**Background**

Schools and training workshops teach robot motion with arms that pupils program, overload and take apart. Industrial arms are too dear and too strong for a desk. We need a small four-axis servo robot arm with a gripper. The school already has the controller and the power supply.

**Goals**

- Four powered arm axes: turning base, shoulder, elbow and wrist pitch. A powered gripper is extra.
- Reach from shoulder axis to fingertips: at least 300 mm.
- Hold 50 g at the fingertips in any pose, for as long as a lesson needs.
- Travel of each arm joint: at least 160°.
- Grip anything from a playing card to a square-sided block of 45 mm, without pushing the block out.
- Standing loose on a desk, handle 50 g anywhere within 170 mm of the base's vertical axis. For work further out it may be fixed to a board, from below, with M3 screws.
- Survive a joint that is driven against a stop until its motor stalls.
- Any motor can be changed with hand tools, without breaking a permanent joint.

**Constraints**

- The base fits in a circle of 170 mm, the space on the storage shelf.
- Mass: no more than 800 g, so that pupils can carry it.
- Supply: 6 V, 10 A in all, with a fuse and a switch. The controller sends 50 Hz servo pulses through three-pin sockets at 2.54 mm pitch.
- Use: dry rooms.
- Volume: 150 a year, built in a small workshop.
- Cost: parts and labour together no more than 130 euros an arm.

---

**What 50 g at full stretch asks**

I take two links of 100 mm and a hand of 133.5 mm, which reach 333.5 mm. Stretched level, the payload loads the shoulder with 0.05 kg × 9.81 × 0.334 m = 0.16 N m. I estimate the links and their motors at another 0.56 N m, so the shoulder holds 0.72 N m. The same estimate gives 0.36 N m at the elbow and 0.12 N m at the wrist.

A hobby servo can hold about a third of its stall torque for long. The common metal-geared 1 N m type holds 0.33 N m: enough for base and wrist, too little for shoulder and elbow. Those two get a 2.25 N m servo in the same case, good for 0.75 N m.

**No allowed base holds it stretched**

With 50 g at full stretch, the centre of mass lies 0.72 N m / (0.777 kg × 9.81) = 94 mm from the base axis. Ballast up to the 800 g limit would only bring it to 0.72 / (0.85 × 9.81) = 86 mm. A disc of the full 170 mm, with feet close to its rim, tips at about 80 mm. So neither size nor ballast can solve this.

Loose work within 170 mm is another matter. With the hand pointing down at that limit, I estimate the upper arm's 128 g at 57 mm from the axis, the forearm's 128 g at 144 mm, and the hand and payload, 151 g, at 170 mm. The centre of mass then lies (128 × 57 + 128 × 144 + 151 × 170) / 777 = 66 mm out. A 150 mm disc would tip at 71 mm, which is too tight. When the folded arm swings down past a desk's edge, its forearm meets the turntable at about 92°. On a disc of 168 mm, the gripper's floor would then be only about 4 mm from the rim. I choose 160 mm, which leaves it about 8 mm there. The twelve feet sit at 73 mm radius and put the tipping line at 73 × cos 15° + 5 = 75.5 mm. The 9 mm to spare are worth 0.777 × 9.81 × 0.009 = 0.07 N m, without any ballast. A hard start or stop of the shoulder can ask for more, so quick moves are to be tested.

Standing free, the arm is to be worked within 170 mm of its axis, with the hand sloped forwards near that limit. For more, four M3 screws from a board enter tapped spacers under the disc. With their washers these stop 0.2 mm short of the feet's height, so the screws press the rubber down.

**A motor at every joint**

The elbow motor could sit at the shoulder and work through a push rod. That saves 0.06 kg × 9.81 × 0.09 m = 0.05 N m at the shoulder. But one rod has dead centres 180° apart. With 160° of travel it comes within 10° of each, where its lever is only 17% of the crank and its force rises nearly sixfold. Direct drive gives the servo's whole 180° with fewer pieces, so each servo turns its link through a 20 mm disc horn.

**One bracket and three links of one width**

All four standard servos sit in nearly the same bracket: a back, two ends and two ear tabs. The shoulder's has a foot for one end. From the bracket's back to the horn's face is 48.8 mm.

Each link is a box with 53.3 mm between its sides. If the forearm nested inside the upper arm with 1.5 mm gaps, it would have 44.3 mm inside, too little for the wrist's drive. Instead I shift the forearm 4.5 mm sideways: it lies outside its neighbours on one side and inside them on the other. All links keep one width, and four identical webs serve both long links. The 1.5 mm gap takes the 0.8 mm heads of ultra-low horn screws, but no pan heads.

Opposite its horn, each link turns on a brass bush clamped on a stud. The bush leaves 1.2 mm of total side play, which takes up sheet thickness and servo height.

At a shoulder stall, two horn screws 14 mm apart carry 2.25 / 0.014 = 161 N each. On 3 mm sheet that is 18 MPa of bearing pressure.

**Carrying the turntable**

The base servo alone would take the 0.72 N m of tilt inside its own head. A slewing bearing would take it easily, but costs money. I use four 45 mm brass posts on a 141 mm circle, each with a PTFE ring on a lock nut. The front two lie 50 mm ahead of the axis and share 0.72 / 0.050 = 14 N. At a friction of 0.1 they drag 0.1 × 14 × 0.0705 = 0.1 N m, which the base servo's 0.33 N m covers. A spanner from the side sets each ring against the turntable.

**Jaws that stay parallel**

Two plain geared levers, 70 mm from pivot to tip, each turn about 18° to open 45 mm. A square block then stays in only if friction exceeds about 0.33. Parallelogram fingers keep their faces at one angle, so I accept the extra pivots.

A 0.18 N m micro servo drives one 26.5 mm crank, and teeth of module 2 drive the other. Eighty degrees of travel opens the tips to 50 mm. The cranks can go 3° past shut, to take up play and pinch a card. Near shut, where the force is least, each jaw gets 0.09 / 0.0265 = 3.4 N at stall and 1.1 N at steady torque, before friction in the pivots. Holding 50 g (0.49 N) at steady torque needs a friction of 0.22 at the jaws.

**Flat sheet, because of 150 a year**

An arm has 49 plates. One mould at 3,000 euros would add 20 euros to each arm of the first year. Printing some 340 g of plates at 15 g an hour takes over 20 hours an arm. Laser cutting needs no tooling, so all 49 are flat 3 mm cast acrylic. Sheet of 5 mm would add about 230 g and break the 800 g limit.

The process sets the joints: fingers and slots, with small reliefs in the corners of the links' and gripper's notches and slots. Sheet is gauged and used only from 2.85 to 3.15 mm, and closed slots are 3.25 mm wide. Plates are annealed before cementing. Gripper pivots need truer holes than the laser gives, so they are reamed to 4 mm and run on 3.97 mm brass sleeves. In brackets and servo ears, the threads sit in turned brass inserts. Screws that bear on acrylic are tightened to 0.15 N m.

Servos, horns, posts, feet, glides and ordinary fasteners are bought.

**Leads and fuses**

The servo leads run outside the links in free loops and end in three-pin plugs. Stall currents add up to 2 + 2.1 + 2.1 + 2 + 0.8 = 9.0 A. The supply's fuse can't guard one thin lead, the school's controller may not fuse each output, and a stalled motor heats on at 6 V × 2.1 A = 13 W. So five short extension leads come with each arm and stay in the controller's sockets, ahead of any other extension. Each is marked with its joint and has a resettable fuse in its plus core. The model ends at the arm's own plugs and doesn't show them.

Such a fuse trips at about twice the current that it holds. A third of the stall torque takes about 2.1 / 3 = 0.7 A, so the four arm servos start with fuses that hold 0.9 A and trip at 1.8 A, below their stall. The gripper takes 0.8 / 3 = 0.27 A, and its fuse holds 0.3 A and trips at 0.6 A. These ratings have to be tested on a lasting stall, since a hot motor draws less, and since the fuse's resistance costs the shoulder a little torque.

**Putting together, taking apart**

Brackets and link boxes are cemented first and cure empty. Each servo then slides into its bracket from the side, low enough for its ribs to pass under the ear tabs, and four screws draw it up. Base, posts and turntable come next, then the shoulder drive, screwed on from below through holes in the base disc. The upper arm goes on the shoulder. Gripper, wrist and forearm are built as one unit, which joins at the elbow.

For service, the studs of elbow and wrist come out from outside and the drives slide from their links. The upper arm slides off the shoulder; eight screws free first the arm, then the turntable above the base servo. The gripper's servo drops off its horn, slides forwards out of its seat and leaves to the side.

**Check against the brief**

- Four axes and gripper: met.
- Reach: met, 333.5 mm against 300 mm.
- 50 g in any pose: to be tested with the fuses in. The shoulder needs an estimated 0.72 of its 0.75 N m, so there is little to spare. If it overheats, it needs a stronger servo or a counterspring.
- Joint travel: met, 180° each with the elbow open; folded, the forearm stops the shoulder after 53 + 92 = 145°. The whole range needs extension leads.
- Card to 45 mm block: opening met, 50 mm, and faces that lean in by 1.5° don't push a block out; grip to be tested. If bare acrylic slips, the jaws need rubber pads.
- Free-standing work within 170 mm: met at rest by estimate, with the centre of mass at 66 mm and the tipping line at 75.5 mm. Quick moves reduce that margin and are to be tested, with the shoulder's speed ramped by the controller to stay within 0.07 N m.
- Fixing to a board: met, four M3 threads from below.
- Stall: to be tested. Only the horn screws are worked out here; the cemented joints of brackets and links still have to be, at stall torque.
- Motor change: met; no cement is broken, but a new standard servo needs its four ear inserts pressed in.
- Base: met, 160 of 170 mm.
- Mass: about 727 g by estimate, to be weighed.
- Supply: met, 9.0 of 10 A, through the supply's own fuse and switch, with three-pin plugs at 2.54 mm for the 50 Hz pulses and a fuse for each lead; the ratings of these fuses are to be tested.
- Dry rooms: met; no joint is sealed, and there none needs to be.
- 150 a year: no moulds are needed; the hours for each arm are to be tested.
- Cost: not costed; prices and hours have to be added up against the 130 euros. Laser-cut sheet, direct drive, glides and hobby servos serve it.

Weak spots that stay open: no joint has a brake, so the arm sinks when power is cut; the school is to be asked whether the shoulder needs one. At full stretch the tilt also pulls the base horn upwards with about 9 N; the servo's maker has to confirm that it bears this. A gripper crank cut from sheet above 3.1 mm uses up its end play, so cranks and finger links must be cut from thinner sheet.

design.py (build123d, millimetres) builds the pieces and their assembly, and ends with product, the parts list, where each made piece names the folder of its shop programs. Its other words: bodies: what moves as one, the first standing still; joins: how the copies of a body hold; joints: a tree, each at 0 in the pose drawn; loops: pins that close a linkage; couples: gears, screws, belts and cables; cables: drawn only; order: each copy with the way it comes from, and how far; show: about six seconds of the product at work; yearly: how many are made in a year; spec: the ratings, loads, sizes and flows of such a product; drives: what moves each axis; tools: tool points with their payload. Part 1 of 2:

FILE: design.py
"""A desktop arm of laser-cut black acrylic, with four servo axes and a parallel gripper."""
import math
from collections import namedtuple

from build123d import *


# Sheet, finger joints and fasteners
T = 3  # cast acrylic sheet
SHEET_BAND = 0.15  # each sheet is gauged, and is cut only if it lies within this of T
PLAY = 0.15  # of a tab in its notch, along the edge
SLOT_W = T + SHEET_BAND + 0.1  # a closed slot takes the thickest sheet; the cement is a bodied one, which fills the gap of the thinnest
TAB_CHAMFER = 0.5  # leads a tab in
RELIEF = 0.5  # radius in the corners of notches and slots
CORNER = 1  # radius of outer corners
M3, M2 = 3, 2
M3_HOLE, M2_HOLE = 3.4, 2.2  # clearance holes
PIN_HOLE = 3.2  # close on an M3 screw
HEAD_HOLE = 6.2  # takes an M3 pan head
PITCH = {M3: 0.5, M2: 0.4}
NUT_AF, NUT_H = {M3: 5.5, M2: 4}, {M3: 2.4, M2: 1.2}  # ISO 4032 M3, DIN 562 M2
PAN_D, PAN_H = {M3: 5.6, M2: 4}, {M3: 2.4, M2: 1.6}  # ISO 7045
LOW_D, LOW_H = {M3: 6, M2: 4}, {M3: 0.8, M2: 0.5}  # ultra-low heads
LOCK_NUT_H = 4  # ISO 10511
BOLT_HEAD_H = 2  # ISO 4017
STUD_KEY = 1.5  # the socket of an ISO 4026 set screw
WASHER_D, WASHER_T = 7, 0.5
SCREW_L, LONG_SCREW_L = 10, 16
STUD_L, PIVOT_STUD_L = 12, 20
HORN_SCREW_L, CENTRE_SCREW_L, WRIST_SCREW_L = 6, 5, 8
MICRO_EAR_SCREW_L, GEAR_SCREW_L, MICRO_CENTRE_SCREW_L = 8, 5, 4

# Servos: z = 0 is the underside of the ears, z the output, and the lead leaves at +x
Servo = namedtuple("Servo", "length width ears ear_t pitch_x pitch_y hole up down nose collar_d collar_h spline_d teeth spline_h screw horn_d horn_t horn_circle")
STANDARD = Servo(length=40.4, width=20, ears=54.5, ear_t=2.5, pitch_x=49.5, pitch_y=10, hole=4.4, up=10, down=26.7, nose=10.1,
                 collar_d=13, collar_h=1.6, spline_d=5.9, teeth=25, spline_h=3.8, screw=M3, horn_d=20, horn_t=2.5, horn_circle=14)
MICRO = Servo(length=22.8, width=12.2, ears=32.3, ear_t=2.5, pitch_x=27.8, pitch_y=0, hole=2, up=6.8, down=15.9, nose=6.1,
              collar_d=11.6, collar_h=4, spline_d=4.8, teeth=21, spline_h=3, screw=M2, horn_d=15, horn_t=2, horn_circle=11)
HORN_WEB = 1.2  # between the spline's end and the horn's face
HORN_LIFT = 0.5  # from the collar to the horn's hub
SPLINE_DEPTH = 0.3
SEAM = 0.25  # between lid, middle and floor of a case
RIB_L, RIB_W, RIB_H = 5.5, 1.2, 1.7  # the gusset on each ear of a standard servo
EAR_SLIT = 2.4  # its ear holes are open to the end
WIRE = 1.3  # one core of a flat lead; the micro servo's are 1.1
LEAD_Z, OUTLET = 4, 1.5  # the lead's outlet: above the case's floor, and deep
LEAD_BEND = 7  # radius
WIRE_COLOURS = ("#7a3a24 plastic", "#dc3c24 plastic", "#f48c38 plastic")  # ground, plus, pulse
PLUG_L, PLUG_W, PLUG_T, PLUG_PITCH = 14, 7.9, 2.7, 2.54  # three-pin servo plug


def middle(servo):
    return servo.nose - servo.length / 2


def spline_top(servo):
    return servo.up + servo.collar_h + servo.spline_h


def horn_top(servo):
    return spline_top(servo) + HORN_WEB


def ear_holes(servo):
    return [(middle(servo) + end * servo.pitch_x / 2, y) for end in (-1, 1) for y in sorted({-servo.pitch_y / 2, servo.pitch_y / 2})]


# Servo bracket of all four axes (the shoulder's has a foot for one end): z = 0 is the outer face of its back, and its ends keep the ear inserts from turning
EAR_INSERT_D, EAR_INSERT_L = STANDARD.hole + 0.1, STANDARD.ear_t - 0.2  # a tapped eyelet, pressed into the slit ear: it centres the servo on its screw
EAR_INSERT_AF, EAR_INSERT_T = 7, 2  # its hexagon flange
FLAT_PLAY = 0.2  # between that flange and the bracket's end
BRACKET_L, BRACKET_W = STANDARD.pitch_x + EAR_INSERT_AF + 2 * FLAT_PLAY + 2 * T, STANDARD.width
BRACKET_FINGER = BRACKET_W / 7
BRACKET_NOTCH = BRACKET_FINGER + PLAY / 2  # both plates of a joint are notched so
INSERT_D, INSERT_L, INSERT_FLANGE_D, INSERT_FLANGE_T = 4.8, 2.7, 7, 0.5  # tapped inserts in the back and the shoulder's foot
INSERT_HOLE = 5
SERVO_LIFT = INSERT_FLANGE_T + RIB_H + 0.3  # between the back and the servo's floor: the servo slides in low, with its ribs under the ear tabs
RIB_NOTCH = 2.4  # in an ear tab
SERVO_PLAY = 0.25  # at each side of a case
SERVO_Z = T + SERVO_LIFT + STANDARD.down
BRACKET_H = SERVO_Z + STANDARD.ear_t + T
EAR_TAB_L = (BRACKET_L - STANDARD.length) / 2 - SERVO_PLAY
EAR_HOLE_IN = (BRACKET_L - STANDARD.pitch_x) / 2  # from the bracket's end
STUD_X = 33.5  # from the axis to the bracket's second stud
STACK = SERVO_Z + horn_top(STANDARD)  # from the bracket's back to the horn's face
HORN_R = STANDARD.horn_circle / 2

# Idle pivot
FLANGE_PLAY, NUT_PLAY = 0.7, 0.5  # at the two sides of the plate that turns on the bush: they take up two sheets' band and the servo's height
BUSH_D, BUSH_BORE, BUSH_L = 4.8, 3.1, T + FLANGE_PLAY + NUT_PLAY
BUSH_FLANGE_D, BUSH_FLANGE_T, BUSH_CHAMFER = 8, 0.8, 0.3
BUSH_HOLE = 5
SIDE_GAP = BUSH_FLANGE_T + FLANGE_PLAY  # between the plates of two links; the low horn screws lie in it

# Base
DISC_D, TABLE_D = 160, 150  # base disc and turntable
FEET, FOOT_D, FOOT_H, FOOT_R = 12, 12, 6, 73  # rubber feet, close round the rim
POST_L, POST_R, POST_THREAD, POST_STUD = 45, 70.5, 8, 6
POST_ANGLE = 45
BENCH_SPACER_L, BENCH_STUD_L, BENCH_THREAD = 5, 8, 3.5  # with its washer it stands 0.2 clear, so that the screws press the feet down
BENCH_WASHER_D, BENCH_WASHER_T = 9, 0.8  # ISO 7093
# A glide is a PTFE ring on a lock nut, on each post's stud. With the turntable on, a spanner from the side turns the nut up until the ring bears.
GLIDE_D, GLIDE_T = 6, 2  # it can be set 0.6 up or down
DRIVER_HOLE = 7  # in the base disc, under each screw of the shoulder's foot
BASE_TOP = FOOT_H + T
TABLE_Z = BASE_TOP + T + STACK  # one riser lies under the base's bracket
TABLE_TOP = TABLE_Z + T

# Links
END_D = 38
LINK_L = 100  # upper arm and forearm
LINK_DEPTH = BRACKET_W + 2 * T + 0.4
INSIDE = STACK + T + SIDE_GAP  # between the two sides of a link
HALF = INSIDE / 2
STAGGER = T + SIDE_GAP  # the forearm lies this much toward -y
WEB_TAB, WEB_TABS = 6, 5
WEB_L = WEB_TAB * (2 * WEB_TABS - 1)
UPPER_WEB_X, FORE_WEB_X = 49, 51  # middle of the webs
ELBOW_RAMP_X, ELBOW_RAMP_ANGLE = LINK_L - 4, 30  # inside the forearm, the upper arm's round end is cut back for the forearm's web to slide past

# Shoulder
SHOULDER_H = BRACKET_L / 2 - middle(STANDARD)  # above the turntable
CHEEK_Y = STACK - HALF  # the cheek's inner face
TURRET_W, CHEEK_TAB = 26, 9  # cheek and foot
CHEEK_TAB_X = (TURRET_W - CHEEK_TAB) / 2
SHOULDER_FOOT_Y = -27  # its front edge
FRONT_SCREWS = [(-6, -22), (6, -22)]  # from below, into nuts
REAR_SCREWS = [(-6, 14), (6, 14)]  # from below, into inserts under the servo
TABLE_HORN_ANGLE = 45  # the turntable takes all four screws of its horn

# Wrist, with x = 0 on its axis
WRIST_L, WRIST_DEPTH, WRIST_END_D = 40, 32, 36
BULKHEAD_H, BULKHEAD_TAB, BULKHEAD_TAB_Z = 26, 6, 7
GRIPPER_BOLTS = [(-10, 4), (10, 4)]  # y, z

# Gripper, in the wrist's coordinates
GRIPPER_W = 45
GRIPPER_X = WRIST_L + T / 2  # its rear face
GRIPPER_FRONT = 74
NOSE_ROOT_W = 30
NOSE, FLOOR_NOSE = (85, 14), (88, 18)  # the tip's x and width
FLOOR_Z, DECK_Z = -18, 17  # undersides
END_PLAY = 0.1  # of a crank or link, set by the lock nuts
GEAR_Z = DECK_Z + T + WASHER_T + END_PLAY / 2
SPACER_D, SPACER_L = 6, 5
COVER_Z = DECK_Z + T + SPACER_L
FINGER_Z = (GEAR_Z - END_PLAY / 2 - T, GEAR_Z + T + END_PLAY / 2)  # undersides of a finger's two plates
# Each of the seven pivots is a brass sleeve in reamed holes, through all three plates; its screw only holds them together
PIVOT_HOLE, SLEEVE_PLAY = 4, 0.03
SLEEVE_D, SLEEVE_LEAD = PIVOT_HOLE - SLEEVE_PLAY, (0.4, 0.2)  # its lead-in, along and across
CRANK_WASHER_BORE = PIVOT_HOLE + 0.1
SLEEVE_SHORT = 0.4  # it ends so far inside the outer plates
FINGER_SLEEVE_L = 3 * T + END_PLAY - 2 * SLEEVE_SHORT
COLLAR_T = COVER_Z - FINGER_Z[1]  # of a crank's sleeve, between crank and cover
JOURNAL_L, SPIGOT_L = FINGER_Z[1] - DECK_Z - SLEEVE_SHORT, T - SLEEVE_SHORT  # under and above that collar
BACK_FINGER = GRIPPER_W / 5
COVER_SCREWS = [(47.5, -17.5), (47.5, 17.5)]
MODULE, TEETH, PRESSURE_ANGLE, BACKLASH = 2, 10, 25, 0.2
GEAR_X, GEAR_Y = 63.5, MODULE * TEETH / 2
GEAR_HUB_R = 9.5
GEAR_SCREWS = [(MICRO.horn_circle / 2, 0), (0, MICRO.horn_circle / 2)]
CRANK_L, EYE_D, WAIST = 26.5, 7, 4.8
EYES = [(0, 0), (CRANK_L, 0)]  # of a crank or link
LINK_X, LINK_Y = 78, 3.75  # the links' pivots, far enough apart for their nuts
MICRO_HEAD_HOLE = 4.4
MICRO_HORN_HOLE = MICRO.horn_d + 1
SHUT, SQUEEZE = 3, 3  # the tips meet with the cranks still so far out, and the servo can drive them so much further to take up all play
FINGER_HEEL_X, FINGER_HEEL_Y = 86, (8.5, 16.5)
FINGER_JAW_X, FINGER_TIP_X = 101, 133.5
FINGER_TIP_W, FINGER_BEVEL = 3.7, (4, 2)
JAW_GAP = 0.2  # at the tips, as drawn
JAW_TOE = 1.5  # the faces lean in by more than the pivots' play lets them splay, so that the tips bite first
STRUT_W, STRUT_Y, STRUT_CHAMFER = 18, -15.5, 2  # the post in front of the gripper's servo
STRUT_TAB, STRUT_TAB_X = 4, 4.5
MICRO_Z = GEAR_Z - horn_top(MICRO)
SHELF_Z = MICRO_Z + MICRO.ear_t  # its underside
MICRO_EARS = [(GEAR_X, GEAR_Y + x) for x, _ in ear_holes(MICRO)]
SHELF_ARM_Y, SHELF_TAB = (14.5, 22), 5
SHELF_TAB_Y = 17

UPPER_ANGLE, FORE_ANGLE, HAND_ANGLE = 127, 7, 19
FOLDED = 58  # the least angle between upper arm and forearm
TRAVEL = 180  # of a servo
GRIP_TRAVEL = 80

ON_FLOOR = (Align.CENTER, Align.CENTER, Align.MIN)
UNDER_FLOOR = (Align.CENTER, Align.CENTER, Align.MAX)


def polar(radius, angle):
    return radius * math.cos(math.radians(angle)), radius * math.sin(math.radians(angle))


def notches(places, width, both=False):
    """Notches for tabs of that width. Each place (x, y, angle) lies on an edge, and the notch goes in toward -y as turned by the angle.
    With both, it is a closed slot about its place."""
    depth, side = (SLOT_W / 2 if both else T), (width + PLAY) / 2 - RELIEF
    with BuildSketch() as cuts:
        with Locations(*[Location((x, y), angle) for x, y, angle in places]):
            Rectangle(width + PLAY, 2 * depth)
            with Locations(*[(x, y) for x in (-side, side) for y in ((-depth, depth) if both else (-depth,))]):
                Circle(RELIEF)
    return cuts.sketch


def slots(places, width):
    return notches(places, width, both=True)


def row(count, pitch):
    return [(k - (count - 1) / 2) * pitch for k in range(count)]


# ---------------------------------------------------------------- base

def make_base_disc():
    with BuildPart() as disc:
        with BuildSketch():
            Circle(DISC_D / 2)
            with PolarLocations(POST_R, 4, POST_ANGLE):
                Circle(M3_HOLE / 2, mode=Mode.SUBTRACT)
            with Locations(*FRONT_SCREWS, *REAR_SCREWS):
                Circle(DRIVER_HOLE / 2, mode=Mode.SUBTRACT)
            with Locations((0, 0), (STUD_X, 0)):
                Circle(M3_HOLE / 2, mode=Mode.SUBTRACT)
        extrude(amount=T)
    return disc.part


def make_base_riser():
    with BuildPart() as riser:
        with BuildSketch():
            with Locations((-middle(STANDARD), 0)):
                RectangleRounded(BRACKET_L, BRACKET_W, CORNER)
            with Locations((0, 0), (STUD_X, 0)):
                Circle(M3_HOLE / 2, mode=Mode.SUBTRACT)
        extrude(amount=T)
    return riser.part


def make_turntable():
    cheek_slots = slots([(x, CHEEK_Y + T / 2, 0) for x in (-CHEEK_TAB_X, CHEEK_TAB_X)], CHEEK_TAB)
    with BuildPart() as table:
        with BuildSketch():
            Circle(TABLE_D / 2)
            Circle(HEAD_HOLE / 2, mode=Mode.SUBTRACT)
            with PolarLocations(HORN_R, 4, TABLE_HORN_ANGLE):
                Circle(PIN_HOLE / 2, mode=Mode.SUBTRACT)
            with Locations(*FRONT_SCREWS, *REAR_SCREWS):
                Circle(M3_HOLE / 2, mode=Mode.SUBTRACT)
            add(cheek_slots, mode=Mode.SUBTRACT)
        extrude(amount=T)
    return table.part


# ---------------------------------------------------------------- servo bracket

def make_bracket_back():
    """The origin is the joint's axis."""
    with BuildPart() as back:
        with BuildSketch():
            with Locations((middle(STANDARD), 0)):
                Rectangle(BRACKET_L, BRACKET_W)
            with Locations((0, 0), (-STUD_X, 0)):
                Circle(INSERT_HOLE / 2, mode=Mode.SUBTRACT)
            with Locations((middle(STANDARD), 0)):
                with GridLocations(BRACKET_L, 2 * BRACKET_FINGER, 2, 3):
                    Rectangle(2 * T, BRACKET_NOTCH, mode=Mode.SUBTRACT)
        extrude(amount=T)
    return back.part


def make_bracket_insert():
    """Tapped M3. Its flange draws the back against the link, and its stud comes out from outside."""
    with BuildPart() as insert:
        Cylinder(INSERT_FLANGE_D / 2, INSERT_FLANGE_T, align=ON_FLOOR)
        Cylinder(INSERT_D / 2, INSERT_FLANGE_T + INSERT_L, align=ON_FLOOR)
        chamfer(insert.edges().sort_by(Axis.Z)[-1], BUSH_CHAMFER)
        Hole(M3 / 2)
    return insert.part


def make_ear_insert():
    """Tapped M3, from hexagon bar."""
    with BuildPart() as insert:
        with BuildSketch():
            RegularPolygon(EAR_INSERT_AF / 2, 6, major_radius=False)
        extrude(amount=EAR_INSERT_T)
        Cylinder(EAR_INSERT_D / 2, EAR_INSERT_T + EAR_INSERT_L, align=ON_FLOOR)
        chamfer(insert.edges().sort_by(Axis.Z)[-1], BUSH_CHAMFER)
        Hole(M3 / 2)
    return insert.part


def make_bracket_end():
    with BuildPart() as end:
        with BuildSketch():
            with Locations((0, BRACKET_H / 2)):
                Rectangle(BRACKET_W, BRACKET_H)
                with GridLocations(2 * BRACKET_FINGER, BRACKET_H, 4, 2):
                    Rectangle(BRACKET_NOTCH, 2 * T, mode=Mode.SUBTRACT)
        extrude(amount=T)
    return end.part


def make_ear_tab():
    """x = 0 is the bracket's end."""
    with BuildPart() as tab:
        with BuildSketch():
            Rectangle(EAR_TAB_L, BRACKET_W, align=(Align.MAX, Align.CENTER))
            with Locations(*[(-EAR_HOLE_IN, y) for y in row(2, STANDARD.pitch_y)]):
                Circle(PIN_HOLE / 2, mode=Mode.SUBTRACT)
            with Locations((-EAR_TAB_L, 0)):
                SlotOverall(2 * RIB_L, RIB_NOTCH, mode=Mode.SUBTRACT)
            with GridLocations(0, 2 * BRACKET_FINGER, 1, 3):
                Rectangle(2 * T, BRACKET_NOTCH, mode=Mode.SUBTRACT)
        extrude(amount=T)
    return tab.part


def make_shoulder_foot():
    """The lower end of the shoulder's bracket; the origin is the turntable's axis."""
    window = 2 * polar(HORN_R, TABLE_HORN_ANGLE)[0] + HEAD_HOLE
    with BuildPart() as foot:
        with BuildSketch() as outline:
            with Locations((0, SHOULDER_FOOT_Y)):
                Rectangle(TURRET_W, CHEEK_Y - SHOULDER_FOOT_Y, align=(Align.CENTER, Align.MIN))
            fillet(outline.vertices().group_by(Axis.Y)[0], 3 * CORNER)
            RectangleRounded(window, window, HEAD_HOLE / 2, mode=Mode.SUBTRACT)  # over the horn's screws
            with Locations(*FRONT_SCREWS):
                Circle(M3_HOLE / 2, mode=Mode.SUBTRACT)
            with Locations(*REAR_SCREWS):
                Circle(INSERT_HOLE / 2, mode=Mode.SUBTRACT)
            for y, depth in ((CHEEK_Y - BRACKET_H + T / 2, SLOT_W), (CHEEK_Y, 2 * T)):  # for the fingers of ear tab and back
                with Locations(*[(x, y) for x in row(4, 2 * BRACKET_FINGER)]):
                    Rectangle(BRACKET_NOTCH, depth, mode=Mode.SUBTRACT)
        extrude(amount=T)
    return foot.part


def make_shoulder_cheek():
    """The origin is the shoulder's axis. Its tabs locate the arm on the turntable."""
    edge = -SHOULDER_H - T
    between = notches([(0, edge, 180)], TURRET_W - 2 * CHEEK_TAB - PLAY)
    with BuildPart() as cheek:
        with BuildSketch() as outline:
            Circle(TURRET_W / 2)
            Rectangle(TURRET_W, -edge, align=(Align.CENTER, Align.MAX))
            add(between, mode=Mode.SUBTRACT)
            chamfer(outline.vertices().group_by(Axis.Y)[0], TAB_CHAMFER)
        extrude(amount=T)
        Hole(M3_HOLE / 2)
    return cheek.part


def make_pivot_bush():
    with BuildPart() as bush:
        Cylinder(BUSH_FLANGE_D / 2, BUSH_FLANGE_T, align=ON_FLOOR)
        Cylinder(BUSH_D / 2, BUSH_FLANGE_T + BUSH_L, align=ON_FLOOR)
        chamfer(bush.edges().sort_by(Axis.Z)[-1], BUSH_CHAMFER)
        Hole(BUSH_BORE / 2)
    return bush.part


# ---------------------------------------------------------------- links

def link_outline(web_x):
    """A side of upper arm or forearm, from its lower joint along x, notched for two webs."""
    tabs = notches([(web_x + x, side * LINK_DEPTH / 2, 90 - 90 * side) for x in row(WEB_TABS, 2 * WEB_TAB) for side in (-1, 1)], WEB_TAB)
    with BuildSketch() as outline:
        with Locations((0, 0), (LINK_L, 0)):
            Circle(END_D / 2)
        Rectangle(LINK_L, LINK_DEPTH, align=(Align.MIN, Align.CENTER))
        fillet(outline.vertices().filter_by(lambda v: abs(abs(v.Y) - LINK_DEPTH / 2) < 0.01), RELIEF)
        add(tabs, mode=Mode.SUBTRACT)
    return outline.sketch


def make_upper_arm_horn_side():
    outline = link_outline(UPPER_WEB_X)
    run, rise = polar(END_D / 2, ELBOW_RAMP_ANGLE)
    with BuildPart() as side:
        extrude(outline, amount=T)
        with BuildSketch():
            with Locations((ELBOW_RAMP_X, -LINK_DEPTH / 2)):
                Polygon((-run, -rise), (run, -rise), (0, 0), (-run, 0), align=None)
        extrude(amount=T, mode=Mode.SUBTRACT)
        Hole(HEAD_HOLE / 2)
        with Locations((-HORN_R, 0), (HORN_R, 0)):
            Hole(PIN_HOLE / 2)
        with Locations((LINK_L - STUD_X, 0), (LINK_L, 0)):
            Hole(M3_HOLE / 2)
    return side.part


def make_upper_arm_pivot_side():
    outline = link_outline(UPPER_WEB_X)
    with BuildPart() as side:
        extrude(outline, amount=T)
        Hole(BUSH_HOLE / 2)
        with Locations((LINK_L, 0)):  # a driver tightens the elbow's centre screw through this
            Hole(M3_HOLE / 2)
    return side.part


def make_forearm_horn_side():
    outline = link_outline(FORE_WEB_X)
    with BuildPart() as side:
        extrude(outline, amount=T)
        Hole(HEAD_HOLE / 2)
        with Locations((LINK_L - STUD_X, 0), (LINK_L, 0)):
            Hole(M3_HOLE / 2)
        with Locations((-HORN_R, 0), (HORN_R, 0)):  # under the upper arm's side
            Hole(PIN_HOLE / 2)
    return side.part


def make_forearm_pivot_side():
    outline = link_outline(FORE_WEB_X)
    with BuildPart() as side:
        extrude(outline, amount=T)
        Hole(BUSH_HOLE / 2)
        with Locations((LINK_L, 0)):
            Hole(HEAD_HOLE / 2)
    return side.part


def make_web():
    gaps = notches([(x, side * (HALF + T), 90 - 90 * side) for x in row(WEB_TABS - 1, 2 * WEB_TAB) for side in (-1, 1)], WEB_TAB - PLAY)
    with BuildPart() as web:
        with BuildSketch() as outline:
            Rectangle(WEB_L, INSIDE + 2 * T)
            add(gaps, mode=Mode.SUBTRACT)
            chamfer(outline.vertices().filter_by(lambda v: abs(v.Y) > HALF + T / 2), TAB_CHAMFER)
        extrude(amount=T)
    return web.part


def wrist_outline():
    bulkhead_slots = slots([(WRIST_L, y, 90) for y in (-BULKHEAD_TAB_Z, BULKHEAD_TAB_Z)], BULKHEAD_TAB)
    with BuildSketch() as outline:
        Circle(END_D / 2)
        with Locations((WRIST_L, 0)):
            Circle(WRIST_END_D / 2)
        Rectangle(WRIST_L, WRIST_DEPTH, align=(Align.MIN, Align.CENTER))
        fillet(outline.vertices().filter_by(lambda v: abs(abs(v.Y) - WRIST_DEPTH / 2) < 0.01), RELIEF)
        add(bulkhead_slots, mode=Mode.SUBTRACT)
    return outline.sketch


def make_wrist_horn_side():
    outline = wrist_outline()
    with BuildPart() as side:
        extrude(outline, amount=T)
        Hole(M3_HOLE / 2)
        with Locations((-HORN_R, 0), (HORN_R, 0)):  # under the forearm's side
            Hole(PIN_HOLE / 2)
    return side.part


def make_wrist_pivot_side():
    outline = wrist_outline()
    with BuildPart() as side:
        extrude(outline, amount=T)
        Hole(BUSH_HOLE / 2)
    return side.part


def make_wrist_bulkhead():
    pitch = 2 * BULKHEAD_TAB_Z
    gaps = notches([(side * (HALF + T), y, -90 * side) for side in (-1, 1) for y in row(3, pitch)], pitch - BULKHEAD_TAB - PLAY)
    with BuildPart() as bulkhead:
        with BuildSketch() as outline:
            Rectangle(INSIDE + 2 * T, BULKHEAD_H)
            add(gaps, mode=Mode.SUBTRACT)
            chamfer(outline.vertices().filter_by(lambda v: abs(v.X) > HALF + T / 2), TAB_CHAMFER)
        extrude(amount=T)
        with Locations(*GRIPPER_BOLTS):
            Hole(M3_HOLE / 2)
    return bulkhead.part


# ---------------------------------------------------------------- gripper

def palm_outline(tip_x, tip_w):
    """Floor, deck and cover: a rectangle with a tapered nose."""
    half = [(GRIPPER_X, GRIPPER_W / 2), (GRIPPER_FRONT, GRIPPER_W / 2), (GRIPPER_FRONT, NOSE_ROOT_W / 2), (tip_x, tip_w / 2)]
    with BuildSketch() as outline:
        Polygon(*[(x, -y) for x, y in half], *half[::-1], align=None)
        fillet(outline.vertices().filter_by(lambda v: v.X > GRIPPER_X + T), CORNER)
    return outline.sketch


def frame_joints():
    """Floor and deck are notched for the back's fingers and slotted for the post's tabs."""
    return [notches([(GRIPPER_X, y, 90) for y in row(2, 2 * BACK_FINGER)], BACK_FINGER),
            slots([(GEAR_X + x, STRUT_Y, 0) for x in (-STRUT_TAB_X, STRUT_TAB_X)], STRUT_TAB)]


PIVOTS = [(GEAR_X, -GEAR_Y), (LINK_X, -LINK_Y), (LINK_X, LINK_Y)]  # idle gear, right link, left link


def make_gripper_floor():
    outline, joints = palm_outline(*FLOOR_NOSE), frame_joints()
    with BuildPart() as floor:
        with BuildSketch():
            add(outline)
            add(joints, mode=Mode.SUBTRACT)
        extrude(amount=T)
        with Locations(*MICRO_EARS):  # a driver reaches the servo's ear screws here
            Hole(MICRO_HEAD_HOLE / 2)
    return floor.part


def make_gripper_deck():
    outline, joints = palm_outline(*NOSE), frame_joints()
    with BuildPart() as deck:
        with BuildSketch():
            add(outline)
            add(joints, mode=Mode.SUBTRACT)
        extrude(amount=T)
        with Locations(*PIVOTS):
            Hole(PIVOT_HOLE / 2)
        with Locations(*COVER_SCREWS):
            Hole(PIN_HOLE / 2)
        with Locations((GEAR_X, GEAR_Y)):
            Hole(MICRO_HORN_HOLE / 2)
    return deck.part


def make_gripper_cover():
    outline = palm_outline(*NOSE)
    with BuildPart() as cover:
        extrude(outline, amount=T)
        with Locations(*PIVOTS):
            Hole(PIVOT_HOLE / 2)
        with Locations(*COVER_SCREWS):
            Hole(PIN_HOLE / 2)
        with Locations((GEAR_X, GEAR_Y)):  # the horn's centre screw goes in here
            Hole(MICRO_HEAD_HOLE / 2)
    return cover.part


def make_gripper_back():
    """x and y are the wrist's y and z."""
    fingers = notches([(x, y, angle) for x in row(3, 2 * BACK_FINGER) for y, angle in ((FLOOR_Z, 180), (DECK_Z + T, 0))], BACK_FINGER - PLAY)
    shelf_slot = slots([(SHELF_TAB_Y, SHELF_Z + T / 2, 0)], SHELF_TAB)
    with BuildPart() as back:
        with BuildSketch():
            with Locations((0, FLOOR_Z)):
                Rectangle(GRIPPER_W, DECK_Z + T - FLOOR_Z, align=(Align.CENTER, Align.MIN))
            with Locations(*GRIPPER_BOLTS):
                Circle(M3_HOLE / 2, mode=Mode.SUBTRACT)
            add([fingers, shelf_slot], mode=Mode.SUBTRACT)
        extrude(amount=T)
    return back.part


def make_gripper_post():
    """y is the wrist's z."""
    shelf_slots = slots([(x, SHELF_Z + T / 2, 0) for x in (-STRUT_TAB_X, STRUT_TAB_X)], STRUT_TAB)
    with BuildPart() as post:
        with BuildSketch() as outline:
            with Locations((0, FLOOR_Z + T)):
                Rectangle(STRUT_W, DECK_Z - FLOOR_Z - T, align=(Align.CENTER, Align.MIN))
            chamfer(outline.vertices().group_by(Axis.Y)[-1], STRUT_CHAMFER)
            with Locations((-STRUT_TAB_X, FLOOR_Z), (STRUT_TAB_X, FLOOR_Z)):
                Rectangle(STRUT_TAB, DECK_Z + T - FLOOR_Z, align=(Align.CENTER, Align.MIN))
            add(shelf_slots, mode=Mode.SUBTRACT)
        extrude(amount=T)
    return post.part


def make_servo_shelf():
    """It reaches from the post to the back. The gripper's servo hangs under it, and slides out of its notch toward the fingers."""
    notch_x, right, near, back = GEAR_X - MICRO.width / 2 - SERVO_PLAY, GEAR_X + STRUT_W / 2, STRUT_Y + T / 2, GRIPPER_X + T
    left, (inner, outer) = notch_x - T, SHELF_ARM_Y
    with BuildPart() as shelf:
        with BuildSketch() as outline:
            Polygon((left, near), (right, near), (right, outer), (back, outer), (back, inner), (left, inner), align=None)
            fillet(outline.vertices().sort_by_distance((right, outer))[0], 3 * CORNER)
            fillet(outline.vertices().sort_by_distance((left, inner))[0], 2 * CORNER)
            with Locations((GEAR_X - STRUT_TAB_X, STRUT_Y), (GEAR_X + STRUT_TAB_X, STRUT_Y)):
                Rectangle(STRUT_TAB, T)
            with Locations((GRIPPER_X + T / 2, SHELF_TAB_Y)):
                Rectangle(T, SHELF_TAB)
            with Locations((notch_x, GEAR_Y + middle(MICRO))):
                RectangleRounded(STRUT_W, MICRO.length + SERVO_PLAY, RELIEF, align=(Align.MIN, Align.CENTER), mode=Mode.SUBTRACT)
        extrude(amount=T)
        with Locations(*MICRO_EARS):
            Hole(M2_HOLE / 2)
    return shelf.part


def gear_outline(first, count):
    """A crank along x with involute teeth on its inner side, from the angle first on, clockwise."""
    pitch_r = MODULE * TEETH / 2
    base_r, tip_r, root_r = pitch_r * math.cos(math.radians(PRESSURE_ANGLE)), pitch_r + MODULE, pitch_r - 1.25 * MODULE
    involute = lambda r: math.degrees(math.tan(math.acos(base_r / r)) - math.acos(base_r / r))
    half = lambda r: math.degrees((math.pi * MODULE - BACKLASH) / 4 / pitch_r) + involute(pitch_r) - involute(r)
    flank = [(r, half(r)) for r in (base_r, pitch_r + MODULE / 4, tip_r)]
    with BuildSketch() as tooth:
        with BuildLine():
            arcs = [ThreePointArc(*[polar(r, side * angle) for r, angle in flank]) for side in (-1, 1)]
            Line(arcs[0] @ 1, arcs[1] @ 1)
            Polyline(arcs[0] @ 0, (0, 0), arcs[1] @ 0)
        make_face()
    with BuildSketch() as outline:
        Circle(GEAR_HUB_R)
        Rectangle(3 * GEAR_HUB_R, 2 * GEAR_HUB_R, rotation=-45, align=(Align.CENTER, Align.MAX), mode=Mode.SUBTRACT)
        Circle(root_r)
        with PolarLocations(0, count, first - (count - 1) * 360 / TEETH, count * 360 / TEETH):
            add(tooth.sketch)
        Polygon((0, -WAIST / 2), (CRANK_L, -WAIST / 2), (CRANK_L, EYE_D / 2), (0, GEAR_HUB_R), align=None)
        with Locations((CRANK_L, 0)):
            Circle(EYE_D / 2)
        fillet(outline.vertices().filter_by(lambda v: abs(math.hypot(v.X, v.Y) - root_r) < 0.01 and v.X + v.Y < -1), RELIEF)
    return outline.sketch


def make_drive_gear():
    outline = gear_outline(-90, 3)
    with BuildPart() as gear:
        extrude(outline, amount=T)
        Hole(MICRO_HEAD_HOLE / 2)
        with Locations(EYES[1]):
            Hole(PIVOT_HOLE / 2)
        with Locations(*GEAR_SCREWS):
            Hole(M2_HOLE / 2)
    return gear.part


def make_idle_gear():
    outline = gear_outline(-90 + 180 / TEETH, 4)
    with BuildPart() as gear:
        extrude(outline, amount=T)
        with Locations(*EYES):
            Hole(PIVOT_HOLE / 2)
    return gear.part


def make_finger_link():
    with BuildPart() as link:
        with BuildSketch() as outline:
            with Locations(*EYES):
                Circle(EYE_D / 2)
            Rectangle(CRANK_L, WAIST, align=(Align.MIN, Align.CENTER))
            fillet(outline.vertices().filter_by(lambda v: abs(abs(v.Y) - WAIST / 2) < 0.01), 2 * CORNER)
        extrude(amount=T)
        with Locations(*EYES):
            Hole(PIVOT_HOLE / 2)
    return link.part


THROW_X, THROW_Y = polar(CRANK_L, SHUT)
FINGER_PINS = [(GEAR_X + THROW_X, GEAR_Y + THROW_Y), (LINK_X + THROW_X, LINK_Y + THROW_Y)]


def on_jaw(x):
    """The point of the left jaw's face at x."""
    return x, JAW_GAP / 2 + (FINGER_TIP_X - x) * math.tan(math.radians(JAW_TOE))


def make_finger():
    """The left one, shut; the right one is turned over."""
    (inner, outer), (along, across) = FINGER_HEEL_Y, FINGER_BEVEL
    with BuildPart() as finger:
        with BuildSketch() as outline:
            Polygon((FINGER_HEEL_X, inner), on_jaw(FINGER_JAW_X), on_jaw(FINGER_TIP_X), (FINGER_TIP_X, FINGER_TIP_W),
                    (FINGER_TIP_X - along, FINGER_TIP_W + across), (FINGER_HEEL_X, outer), align=None)
            fillet(outline.vertices().group_by(Axis.X)[0], 2 * CORNER)
        extrude(amount=T)
        with Locations(*FINGER_PINS):
            Hole(PIVOT_HOLE / 2)
    return finger.part


def sleeve_section(length, collar_z=None):
    """A pivot sleeve's wall from z = 0 up, led in at both ends."""
    bore, skin, (along, across) = BUSH_BORE / 2, SLEEVE_D / 2, SLEEVE_LEAD
    with BuildSketch(Plane.XZ) as section:
        Polygon((bore, 0), (skin - across, 0), (skin, along), (skin, length - along), (skin - across, length), (bore, length), align=None)
        if collar_z:
            with Locations((bore, collar_z)):
                Rectangle(WASHER_D / 2 - bore, COLLAR_T, align=(Align.MIN, Align.MIN))
    return section.sketch


def make_finger_sleeve():
    section = sleeve_section(FINGER_SLEEVE_L)
    with BuildPart() as sleeve:
        revolve(section, Axis.Z)
    return sleeve.part


def make_crank_sleeve():
    """Its spigot stands in the cover, and its journal goes through the crank into the deck."""
    section = sleeve_section(SPIGOT_L + COLLAR_T + JOURNAL_L, SPIGOT_L)
    with BuildPart() as sleeve:
        revolve(section, Axis.Z)
    return sleeve.part


# ---------------------------------------------------------------- bought parts

def make_servo_case(servo):
    """Motor, gears, potentiometer and driver board are inside."""
    with BuildPart() as case:
        with BuildSketch(Plane.XY.offset(-servo.down)):
            with Locations((middle(servo), 0)):
                RectangleRounded(servo.length, servo.width, CORNER)
        extrude(amount=servo.down + servo.up)
        chamfer(case.edges().group_by(Axis.Z)[-1], SEAM)
        with BuildSketch(Plane.XY.offset(-servo.down / 10), Plane.XY.offset(2 * LEAD_Z - servo.down)):
            with Locations((middle(servo), 0)):
                Rectangle(servo.length + 1, servo.width + 1)
                RectangleRounded(servo.length - 2 * SEAM, servo.width - 2 * SEAM, CORNER, mode=Mode.SUBTRACT)
        extrude(amount=SEAM, mode=Mode.SUBTRACT)
        with BuildSketch():
            with Locations((middle(servo), 0)):
                RectangleRounded(servo.ears, servo.width - 2 * SEAM, CORNER)
            with Locations(*ear_holes(servo)):
                Circle(servo.hole / 2, mode=Mode.SUBTRACT)
            if servo is STANDARD:
                with Locations(*[(x + math.copysign(servo.hole / 2, x), y) for x, y in ear_holes(servo)]):
                    Rectangle(servo.hole, EAR_SLIT, mode=Mode.SUBTRACT)
        extrude(amount=servo.ear_t)
        if servo is STANDARD:
            with BuildSketch(Plane.XZ):
                with Locations((middle(servo), servo.ear_t)):
                    end = servo.length / 2
                    Polygon((-end - RIB_L, 0), (end + RIB_L, 0), (end, RIB_H), (-end, RIB_H), align=None)
            extrude(amount=RIB_W / 2, both=True)
        with BuildSketch(Plane.XY.offset(servo.up - CORNER)):
            Circle(servo.collar_d / 2)
            with Locations((-0.6 * servo.collar_d, 0)):
                Circle(servo.width / 4)
        extrude(amount=servo.collar_h + CORNER)
        with Locations((0, 0, servo.up + servo.collar_h)):
            Hole(servo.spline_d / 2 + 0.05, 2)
        with Locations((servo.nose, 0, LEAD_Z - servo.down)):  # the lead's outlet
            Box(2 * OUTLET, 3 * WIRE + 0.6, WIRE + 0.6, mode=Mode.SUBTRACT)
    return case.part


def spline_outline(servo):
    with BuildSketch() as outline:
        Polygon(*[polar(servo.spline_d / 2 - SPLINE_DEPTH * (k % 2), k * 180 / servo.teeth) for k in range(2 * servo.teeth)], align=None)
    return outline.sketch


def make_servo_output(servo):
    spline = Plane.XY.offset(servo.up + servo.collar_h) * spline_outline(servo)
    with BuildPart() as output:
        with Locations((0, 0, servo.up + servo.collar_h)):
            Cylinder(servo.spline_d / 2 + 0.02, 2, align=UNDER_FLOOR)
        extrude(spline, amount=servo.spline_h)
        with Locations((0, 0, spline_top(servo))):
            Hole(servo.screw / 2, servo.spline_h + 1)
    return output.part


def make_horn(servo):
    """A disc with four tapped holes, as it sits on its servo."""
    spline = Plane.XY.offset(servo.up + servo.collar_h) * spline_outline(servo)
    with BuildPart() as horn:
        with Locations((0, 0, horn_top(servo))):
            Cylinder(servo.horn_d / 2, servo.horn_t, align=UNDER_FLOOR)
            Cylinder(servo.spline_d / 2 + HORN_WEB, servo.spline_h + HORN_WEB - HORN_LIFT, align=UNDER_FLOOR)
            Hole(servo.screw / 2 + 0.1)
            with PolarLocations(servo.horn_circle / 2, 4):
                Hole(servo.screw / 2)
        extrude(spline, amount=servo.spline_h, mode=Mode.SUBTRACT)
    return horn.part


def make_plug():
    """The lead enters at x = 0; two bevelled edges key it."""
    with BuildPart() as plug:
        Box(PLUG_L, PLUG_W, PLUG_T, align=(Align.MIN, Align.CENTER, Align.CENTER))
        chamfer(plug.edges().filter_by(Axis.X).group_by(Axis.Z)[0], PLUG_T / 4)
        for y in row(3, PLUG_PITCH):
            with Locations((PLUG_L, y, 0)):  # contact
                Box(PLUG_L, 1, 1, mode=Mode.SUBTRACT)
            with Locations((0.6 * PLUG_L, y, PLUG_T / 2)):  # latch window
                Box(PLUG_L / 4, 1.5, 1, mode=Mode.SUBTRACT)
    return plug.part


def make_pan_screw(d, length):
    r, h = PAN_D[d] / 2, PAN_H[d]
    with BuildPart() as screw:
        Cylinder(r, h, align=ON_FLOOR)
        fillet(screw.edges().sort_by(Axis.Z)[-1], 0.55 * h)
        Cylinder(d / 2, length, align=UNDER_FLOOR)
        chamfer(screw.edges().sort_by(Axis.Z)[0], 0.12 * d)
        with Locations((0, 0, h)):  # cross recess
            Box(r, d / 5, h, mode=Mode.SUBTRACT)
            Box(d / 5, r, h, mode=Mode.SUBTRACT)
    return screw.part


def make_low_screw(d, length):
    with BuildPart() as screw:
        Cylinder(LOW_D[d] / 2, LOW_H[d], align=ON_FLOOR)
        Cylinder(d / 2, length, align=UNDER_FLOOR)
        chamfer(screw.edges().sort_by(Axis.Z)[0], 0.12 * d)
        with BuildSketch(Plane.XY.offset(LOW_H[d])):
            RegularPolygon(d / 3, 6, major_radius=False)
        extrude(amount=-d / 2, mode=Mode.SUBTRACT)
    return screw.part


def make_stud(length):
    """A set screw, turned and held by a hexagon key at its outer end."""
    with BuildPart() as stud:
        Cylinder(M3 / 2, length, align=UNDER_FLOOR)
        chamfer(stud.edges().sort_by(Axis.Z)[0], 0.12 * M3)
        with BuildSketch():
            RegularPolygon(STUD_KEY / 2, 6, major_radius=False)
        extrude(amount=-2, mode=Mode.SUBTRACT)
    return stud.part


def make_hexagon(d, height, rotation=0):
    """A nut's or standoff's body, with turned ends."""
    with BuildPart() as body:
        Cylinder(0.59 * NUT_AF[d], height, align=ON_FLOOR)
        chamfer(body.edges().filter_by(GeomType.CIRCLE), 0.08 * NUT_AF[d])
        with BuildSketch():
            RegularPolygon(NUT_AF[d] / 2, 6, major_radius=False, rotation=rotation)
        extrude(amount=height, mode=Mode.INTERSECT)
    return body.part


def make_nut(d, lock=False):
    body = make_hexagon(d, NUT_H[d])
    with BuildPart() as nut:
        add(body)
        if lock:
            with Locations((0, 0, NUT_H[d])):
                Cylinder(0.47 * NUT_AF[d], LOCK_NUT_H - NUT_H[d], align=ON_FLOOR)
            fillet(nut.edges().sort_by(Axis.Z)[-1], RELIEF)
        Hole(d / 2)
    return nut.part


def make_square_nut():
    """The micro servo's case keeps it from turning."""
    with BuildPart() as nut:
        Box(NUT_AF[M2], NUT_AF[M2], NUT_H[M2], align=ON_FLOOR)
        Hole(M2 / 2)
    return nut.part


def make_bolt(length):
    head = make_hexagon(M3, BOLT_HEAD_H)
    with BuildPart() as bolt:
        add(head)
        Cylinder(M3 / 2, length, align=UNDER_FLOOR)
        chamfer(bolt.edges().sort_by(Axis.Z)[0], 0.12 * M3)
    return bolt.part


def make_standoff(length, stud, depth):
    """Male-female: its stud points to -z, and its other end is tapped."""
    body = make_hexagon(M3, length, rotation=30)
    with BuildPart() as standoff:
        add(body)
        Cylinder(M3 / 2, stud, align=UNDER_FLOOR)
        chamfer(standoff.edges().sort_by(Axis.Z)[0], 0.12 * M3)
        with Locations((0, 0, length)):
            Hole(M3 / 2, depth)
    return standoff.part


def make_ring(outside, height, bore=PIN_HOLE):
    """A washer or spacer."""
    with BuildPart() as ring:
        Cylinder(outside / 2, height, align=ON_FLOOR)
        Hole(bore / 2)
    return ring.part


def make_rubber_foot():
    with BuildPart() as foot:
        Cone(0.42 * FOOT_D, FOOT_D / 2, FOOT_H, align=UNDER_FLOOR)
    return foot.part


# ---------------------------------------------------------------- places

def frame(origin, x, z):
    return Plane(origin, x, z).location


def near(x, y, z=0):
    """On a link: facing -y."""
    return frame((x, y, z), (1, 0, 0), (0, -1, 0))


def far(x, y, z=0):
    """On a link: facing +y."""
    return frame((x, y, z), (1, 0, 0), (0, 1, 0))


def across(x, y=0, z=0):
    """On the wrist: facing +x."""
    return frame((x, y, z), (0, 1, 0), (1, 0, 0))


FLIP = Rot(180, 0, 0)
UPPER = Pos(0, 0, TABLE_TOP + SHOULDER_H) * Rot(0, -UPPER_ANGLE, 0)
FORE = UPPER * Pos(LINK_L, 0, 0) * Rot(0, UPPER_ANGLE - FORE_ANGLE, 0)
HAND = FORE * Pos(LINK_L, 0, 0) * Rot(0, FORE_ANGLE - HAND_ANGLE, 0)

# The brackets of base, shoulder, elbow and wrist, their servos, and the outputs as they are turned
BRACKETS = [frame((0, 0, BASE_TOP + T), (-1, 0, 0), (0, 0, 1)),
            frame((0, CHEEK_Y, TABLE_TOP + SHOULDER_H), (0, 0, 1), (0, -1, 0)),
            UPPER * far(LINK_L, -HALF),
            FORE * near(LINK_L, HALF - STAGGER)]
SERVOS = [bracket * Pos(0, 0, SERVO_Z) for bracket in BRACKETS]
OUTPUTS = [servo * Rot(0, 0, angle) for servo, angle in zip(SERVOS, (TABLE_HORN_ANGLE, UPPER_ANGLE - 90, UPPER_ANGLE - FORE_ANGLE, HAND_ANGLE - FORE_ANGLE))]
EARS = [servo * Pos(x, y, 0) for servo in SERVOS for x, y in ear_holes(STANDARD)]
HORN_FACES = [output * Pos(0, 0, horn_top(STANDARD)) for output in OUTPUTS]
BRACKET_ENDS = [bracket * Pos(middle(STANDARD), 0, 0) * Rot(0, 0, turn) * Pos(BRACKET_L / 2, 0, 0) for bracket in BRACKETS for turn in (0, 180)]
AXIS_INSERTS = [bracket * Pos(0, 0, T + INSERT_FLANGE_T) * FLIP for bracket in BRACKETS]
SECOND_INSERTS = [place * Pos(-STUD_X, 0, 0) for k, place in enumerate(AXIS_INSERTS) if k != 1]  # the shoulder's bracket has its foot instead
MICRO_SERVO = HAND * Pos(GEAR_X, GEAR_Y, MICRO_Z) * Rot(0, 0, 90)
MICRO_OUTPUT = HAND * Pos(GEAR_X, GEAR_Y, MICRO_Z) * Rot(0, 0, SHUT)
DRIVE_GEAR = MICRO_OUTPUT * Pos(0, 0, horn_top(MICRO))
POSTS = [Pos(*polar(POST_R, POST_ANGLE + 90 * k), 0) for k in range(4)]
FINGER_PIVOTS = [(x, side * y) for side in (1, -1) for x, y in FINGER_PINS]  # left, then right

# The free run of each lead, body by body, and where its plug lies
ROUTES = [
    {"base": [(-30, -22, 33), (-55, -17, 32), (-72, -10, 28), (-88, -9, 15), (-120, -2, 4), (-145, 9, 3)]},
    {"turret": [(-17, 1, 115), (-22, 6, 105), (-32, 13, 101), (-44, 20, 101), (-56, 32, 88)], "base": [(-62, 48, 66), (-65, 60, 35), (-65, 70, 10)]},
    {"upper arm": [(-84, -7, 179), (-84, -9, 163), (-97, -5, 141), (-96, 3, 123), (-77, 15, 115)],
     "turret": [(-48, 29, 99), (-24, 35, 85), (2, 34, 78), (16, 25, 79), (16, 4, 84), (17, -15, 85)]},
    {"forearm": [(48, -2, 215), (36, -9, 216), (19, -10, 219), (-1, -10, 225), (-18, -10, 223), (-33, -12, 217), (-55, -14, 215)],
     "upper arm": [(-74, -19, 209), (-84, -27, 191), (-84, -31, 169), (-81, -34, 150), (-76, -36, 139)]},
    {"hand": [(101, 25, 211), (100, 33, 202), (93, 35, 180)], "turret": [(81, 35, 159), (73, 36, 137), (76, 38, 106), (87, 41, 72), (96, 44, 38)], "base": [(91, 49, 13)]}]
PLUGS = [("base", frame((-150, 36, PLUG_T / 2), (0, 1, 0), (0, 0, 1))),
         ("base", frame((-52, 80, PLUG_T / 2), (2, 1, 0), (0, 0, 1))),
         ("turret", frame((18, -22, TABLE_TOP + PLUG_L), (0, 0, -1), (0, -1, 0))),
         ("upper arm", frame((-68, -36, 136), (1, 0, 0), (0, -1, 2))),
         ("base", frame((74, 58, PLUG_T / 2), (-3, 2, 0), (0, 0, 1)))]

if __name__ == "__main__":
    screw, long_screw, nut, lock_nut = make_pan_screw(M3, SCREW_L), make_pan_screw(M3, LONG_SCREW_L), make_nut(M3), make_nut(M3, lock=True)
    horn_screw, low_horn_screw, centre_screw = make_pan_screw(M3, HORN_SCREW_L), make_low_screw(M3, HORN_SCREW_L), make_pan_screw(M3, CENTRE_SCREW_L)
    long_bolt, gear_screw = make_bolt(LONG_SCREW_L), make_low_screw(M2, GEAR_SCREW_L)
    insert, ear_insert, stud, pivot_stud = make_bracket_insert(), make_ear_insert(), make_stud(STUD_L), make_stud(PIVOT_STUD_L)
    micro_screw, micro_nut = make_pan_screw(M2, MICRO_EAR_SCREW_L), make_square_nut()
    ear_washer, crank_washer, spacer = make_ring(WASHER_D, WASHER_T), make_ring(WASHER_D, WASHER_T, CRANK_WASHER_BORE), make_ring(SPACER_D, SPACER_L)
    bench_washer, bench_spacer = make_ring(BENCH_WASHER_D, BENCH_WASHER_T), make_standoff(BENCH_SPACER_L, BENCH_STUD_L, BENCH_THREAD)
    standoff, glide, rubber_foot, plug = make_standoff(POST_L, POST_STUD, POST_THREAD), make_ring(GLIDE_D, GLIDE_T), make_rubber_foot(), make_plug()
    case, output, horn = make_servo_case(STANDARD), make_servo_output(STANDARD), make_horn(STANDARD)
    back, end, ear_tab, bush, web = make_bracket_back(), make_bracket_end(), make_ear_tab(), make_pivot_bush(), make_web()
    link, finger, crank_sleeve, finger_sleeve = make_finger_link(), make_finger(), make_crank_sleeve(), make_finger_sleeve()
    assembly = Compound(children=[
        Pos(0, 0, FOOT_H) * make_base_disc(),  # Base disc-1
        *[Pos(*polar(FOOT_R, k * 360 / FEET), FOOT_H) * rubber_foot for k in range(FEET)],  # Rubber foot
        *[post * Pos(0, 0, BASE_TOP + POST_L) * FLIP * standoff for post in POSTS],  # Standoff
        *[post * Pos(0, 0, FOOT_H) * FLIP * bench_washer for post in POSTS],  # Bench washer
        *[post * Pos(0, 0, FOOT_H - BENCH_WASHER_T) * FLIP * bench_spacer for post in POSTS],  # Bench spacer
        *[post * Pos(0, 0, TABLE_Z - GLIDE_T) * glide for post in POSTS],  # Glide
        *[post * Pos(0, 0, TABLE_Z - GLIDE_T - LOCK_NUT_H) * Rot(0, 0, 30) * lock_nut for post in POSTS],  # Glide nut
        Pos(0, 0, BASE_TOP) * make_base_riser(),  # Base riser-1
        Pos(0, 0, TABLE_Z) * make_turntable(),  # Turntable-1
        Pos(0, 0, TABLE_TOP) * make_shoulder_foot(),  # Shoulder foot-1
        near(0, CHEEK_Y + T, TABLE_TOP + SHOULDER_H) * make_shoulder_cheek(),  # Shoulder cheek-1
        *[Pos(x, y, TABLE_Z) * FLIP * screw for x, y in FRONT_SCREWS + REAR_SCREWS],  # Turntable screw
        *[Pos(x, y, TABLE_TOP + T) * nut for x, y in FRONT_SCREWS],  # Turntable nut

        *[bracket * back for bracket in BRACKETS],  # Bracket back
        *[place * across(-T) * end for k, place in enumerate(BRACKET_ENDS) if k != 3],  # Bracket end
        *[place * Pos(0, 0, BRACKET_H - T) * ear_tab for place in BRACKET_ENDS],  # Ear tab
        *[place * insert for place in AXIS_INSERTS + SECOND_INSERTS],  # Bracket insert
        *[Pos(x, y, TABLE_TOP + T + INSERT_FLANGE_T) * FLIP * insert for x, y in REAR_SCREWS],  # Bracket insert
        *[place * Pos(0, 0, STUD_L) * stud for place in (AXIS_INSERTS[0], SECOND_INSERTS[0])],  # Base stud
        *[Pos(x, 0, FOOT_H) * FLIP * nut for x in (0, STUD_X)],  # Base nut
        *[place * Pos(0, 0, STUD_L) * stud for place in SECOND_INSERTS[1:]],  # Bracket stud
        *[bracket * Pos(-STUD_X, 0, -T) * FLIP * nut for bracket in BRACKETS[2:]],  # Bracket nut

        *[place * Pos(0, 0, PIVOT_STUD_L) * pivot_stud for place in AXIS_INSERTS[1:]],  # Pivot stud
        *[bracket * Pos(0, 0, -T) * FLIP * bush for bracket in BRACKETS[1:]],  # Pivot bush
        *[bracket * Pos(0, 0, -T - BUSH_FLANGE_T - BUSH_L) * FLIP * lock_nut for bracket in BRACKETS[1:]],  # Pivot nut
        *[place * case for place in (SERVOS[0], SERVOS[3])],  # Servo case
        *[place * output for place in (OUTPUTS[0], OUTPUTS[3])],  # Servo output
        *[place * case for place in SERVOS[1:3]],  # Lift servo case
        *[place * output for place in OUTPUTS[1:3]],  # Lift servo output
        *[place * horn for place in OUTPUTS],  # Horn
        *[place * Pos(0, 0, -EAR_INSERT_T) * Rot(0, 0, 30) * ear_insert for place in EARS],  # Ear insert
        *[place * Pos(0, 0, STANDARD.ear_t + T) * ear_washer for place in EARS],  # Ear washer
        *[place * Pos(0, 0, STANDARD.ear_t + T + WASHER_T) * screw for place in EARS],  # Ear screw
        *[face * centre_screw for face in HORN_FACES[:3]],  # Centre screw
        HORN_FACES[3] * Pos(0, 0, T) * make_pan_screw(M3, WRIST_SCREW_L),  # Wrist centre screw-1
        *[HORN_FACES[0] * Pos(*polar(HORN_R, 90 * k), T) * horn_screw for k in range(4)],  # Horn screw
        *[HORN_FACES[1] * Pos(x, 0, T) * horn_screw for x in (-HORN_R, HORN_R)],  # Horn screw
        *[face * Pos(x, 0, T) * low_horn_screw for face in HORN_FACES[2:] for x in (-HORN_R, HORN_R)],  # Low horn screw

        UPPER * near(0, -HALF) * make_upper_arm_horn_side(),  # Upper arm horn side-1
        UPPER * far(0, HALF) * make_upper_arm_pivot_side(),  # Upper arm pivot side-1
        *[UPPER * Pos(UPPER_WEB_X, 0, z) * web for z in (-LINK_DEPTH / 2, LINK_DEPTH / 2 - T)],  # Web
        FORE * far(0, HALF - STAGGER) * make_forearm_horn_side(),  # Forearm horn side-1
        FORE * near(0, -HALF - STAGGER) * make_forearm_pivot_side(),  # Forearm pivot side-1
        *[FORE * Pos(FORE_WEB_X, -STAGGER, z) * web for z in (-LINK_DEPTH / 2, LINK_DEPTH / 2 - T)],  # Web
        HAND * near(0, -HALF) * make_wrist_horn_side(),  # Wrist horn side-1
        HAND * far(0, HALF) * make_wrist_pivot_side(),  # Wrist pivot side-1
        HAND * across(GRIPPER_X - T) * make_wrist_bulkhead(),  # Wrist bulkhead-1

        HAND * across(GRIPPER_X) * make_gripper_back(),  # Gripper back-1
        *[HAND * across(GRIPPER_X + T, y, z) * long_bolt for y, z in GRIPPER_BOLTS],  # Gripper bolt
        *[HAND * across(GRIPPER_X - T, y, z) * FLIP * nut for y, z in GRIPPER_BOLTS],  # Gripper nut
        HAND * Pos(0, 0, FLOOR_Z) * make_gripper_floor(),  # Gripper floor-1
        HAND * near(GEAR_X, STRUT_Y + T / 2) * make_gripper_post(),  # Gripper post-1
        HAND * Pos(0, 0, SHELF_Z) * make_servo_shelf(),  # Servo shelf-1
        HAND * Pos(0, 0, DECK_Z) * make_gripper_deck(),  # Gripper deck-1
        HAND * Pos(0, 0, COVER_Z) * make_gripper_cover(),  # Gripper cover-1
        *[HAND * Pos(x, y, COVER_Z + T) * long_screw for x, y in COVER_SCREWS],  # Cover screw
        *[HAND * Pos(x, y, DECK_Z + T) * spacer for x, y in COVER_SCREWS],  # Cover spacer
        *[HAND * Pos(x, y, DECK_Z) * FLIP * Rot(0, 0, 30) * nut for x, y in COVER_SCREWS],  # Cover nut
        MICRO_SERVO * make_servo_case(MICRO),  # Micro servo case-1
        MICRO_OUTPUT * make_servo_output(MICRO),  # Micro servo output-1
        MICRO_OUTPUT * make_horn(MICRO),  # Micro horn-1
        DRIVE_GEAR * make_pan_screw(M2, MICRO_CENTRE_SCREW_L),  # Micro centre screw-1
        *[MICRO_SERVO * Pos(x, y, 0) * FLIP * micro_screw for x, y in ear_holes(MICRO)],  # Micro ear screw
        *[MICRO_SERVO * Pos(x, y, MICRO.ear_t + T) * micro_nut for x, y in ear_holes(MICRO)],  # Micro ear nut
        DRIVE_GEAR * make_drive_gear(),  # Drive gear-1
        *[DRIVE_GEAR * Pos(x, y, T) * gear_screw for x, y in GEAR_SCREWS],  # Gear screw
        HAND * Pos(GEAR_X, -GEAR_Y, GEAR_Z + T) * Rot(0, 0, -SHUT) * FLIP * make_idle_gear(),  # Idle gear-1
        *[HAND * Pos(LINK_X, side * LINK_Y, GEAR_Z) * Rot(0, 0, side * SHUT) * link for side in (1, -1)],  # Finger link
        *[HAND * Pos(0, 0, z) * finger for z in FINGER_Z],  # Finger
        *[HAND * Pos(0, 0, z + T) * FLIP * finger for z in FINGER_Z],  # Finger
        *[HAND * Pos(x, y, DECK_Z) * FLIP * long_bolt for x, y in PIVOTS],  # Crank bolt
        *[HAND * Pos(x, y, COVER_Z + T) * lock_nut for x, y in PIVOTS],  # Crank nut
        *[HAND * Pos(x, y, DECK_Z + T) * crank_washer for x, y in PIVOTS],  # Crank washer
        *[HAND * Pos(x, y, COVER_Z + SPIGOT_L) * FLIP * crank_sleeve for x, y in PIVOTS],  # Crank sleeve
        *[HAND * Pos(x, y, FINGER_Z[0] + SLEEVE_SHORT) * finger_sleeve for x, y in FINGER_PIVOTS],  # Finger sleeve
        *[HAND * Pos(x, y, FINGER_Z[1] + T) * long_screw for x, y in FINGER_PIVOTS],  # Finger screw
        *[HAND * Pos(x, y, FINGER_Z[0]) * FLIP * lock_nut for x, y in FINGER_PIVOTS],  # Finger nut
        *[place * plug for _, place in PLUGS],  # Plug
    ])


# ---------------------------------------------------------------- product

def point(place, x=0, y=0, z=0):
    return [round(v, 3) for v in (place * Pos(x, y, z)).position]


def way(place, x=0, y=0, z=0):
    return [round(v, 5) for v in (place * Pos(x, y, z)).position - place.position]


def copies(name, *numbers):
    return [f"{name}-{n}" for n in numbers or (1,)]


def thread(d, start, end, male=False):
    return {"male": male, "d": d, "pitch": PITCH[d], "from": start, "to": end}


def low_screw(d, length):
    return {"bought": f"ultra-low head socket screw M{d} x {length}, head {LOW_D[d]} x {LOW_H[d]}, with a nylon locking patch", "material": "steel", "finish": "zinc steel",
            "threads": [thread(d, [0, 0, 0], [0, 0, -length], male=True)]}


def male_female(length, stud, depth, grams):
    return {"bought": f"male-female hexagon standoff M3 x {length} + {stud}, 5.5 across flats, brass", "material": "brass", "finish": "brass", "grams": grams,
            "threads": [thread(M3, [0, 0, -PITCH[M3]], [0, 0, -stud], male=True), thread(M3, [0, 0, length], [0, 0, length - depth])]}


def output_threads(servo):
    return [thread(servo.screw, [0, 0, spline_top(servo)], [0, 0, spline_top(servo) - servo.spline_h - 1])]


def horn_threads(servo):
    holes = [polar(servo.horn_circle / 2, 90 * k) for k in range(4)]
    return [thread(servo.screw, [x, y, horn_top(servo)], [x, y, horn_top(servo) - servo.horn_t]) for x, y in holes]


def put(names, place, *direction, travel=25):
    return {"put": [names] if isinstance(names, str) else names, "from": way(place, *direction), "travel": travel}


def hinge(name, on, moves, at, axis, limits):
    return {"name": name, "type": "hinge", "on": on, "moves": moves, "at": at, "axis": axis, "range": limits}
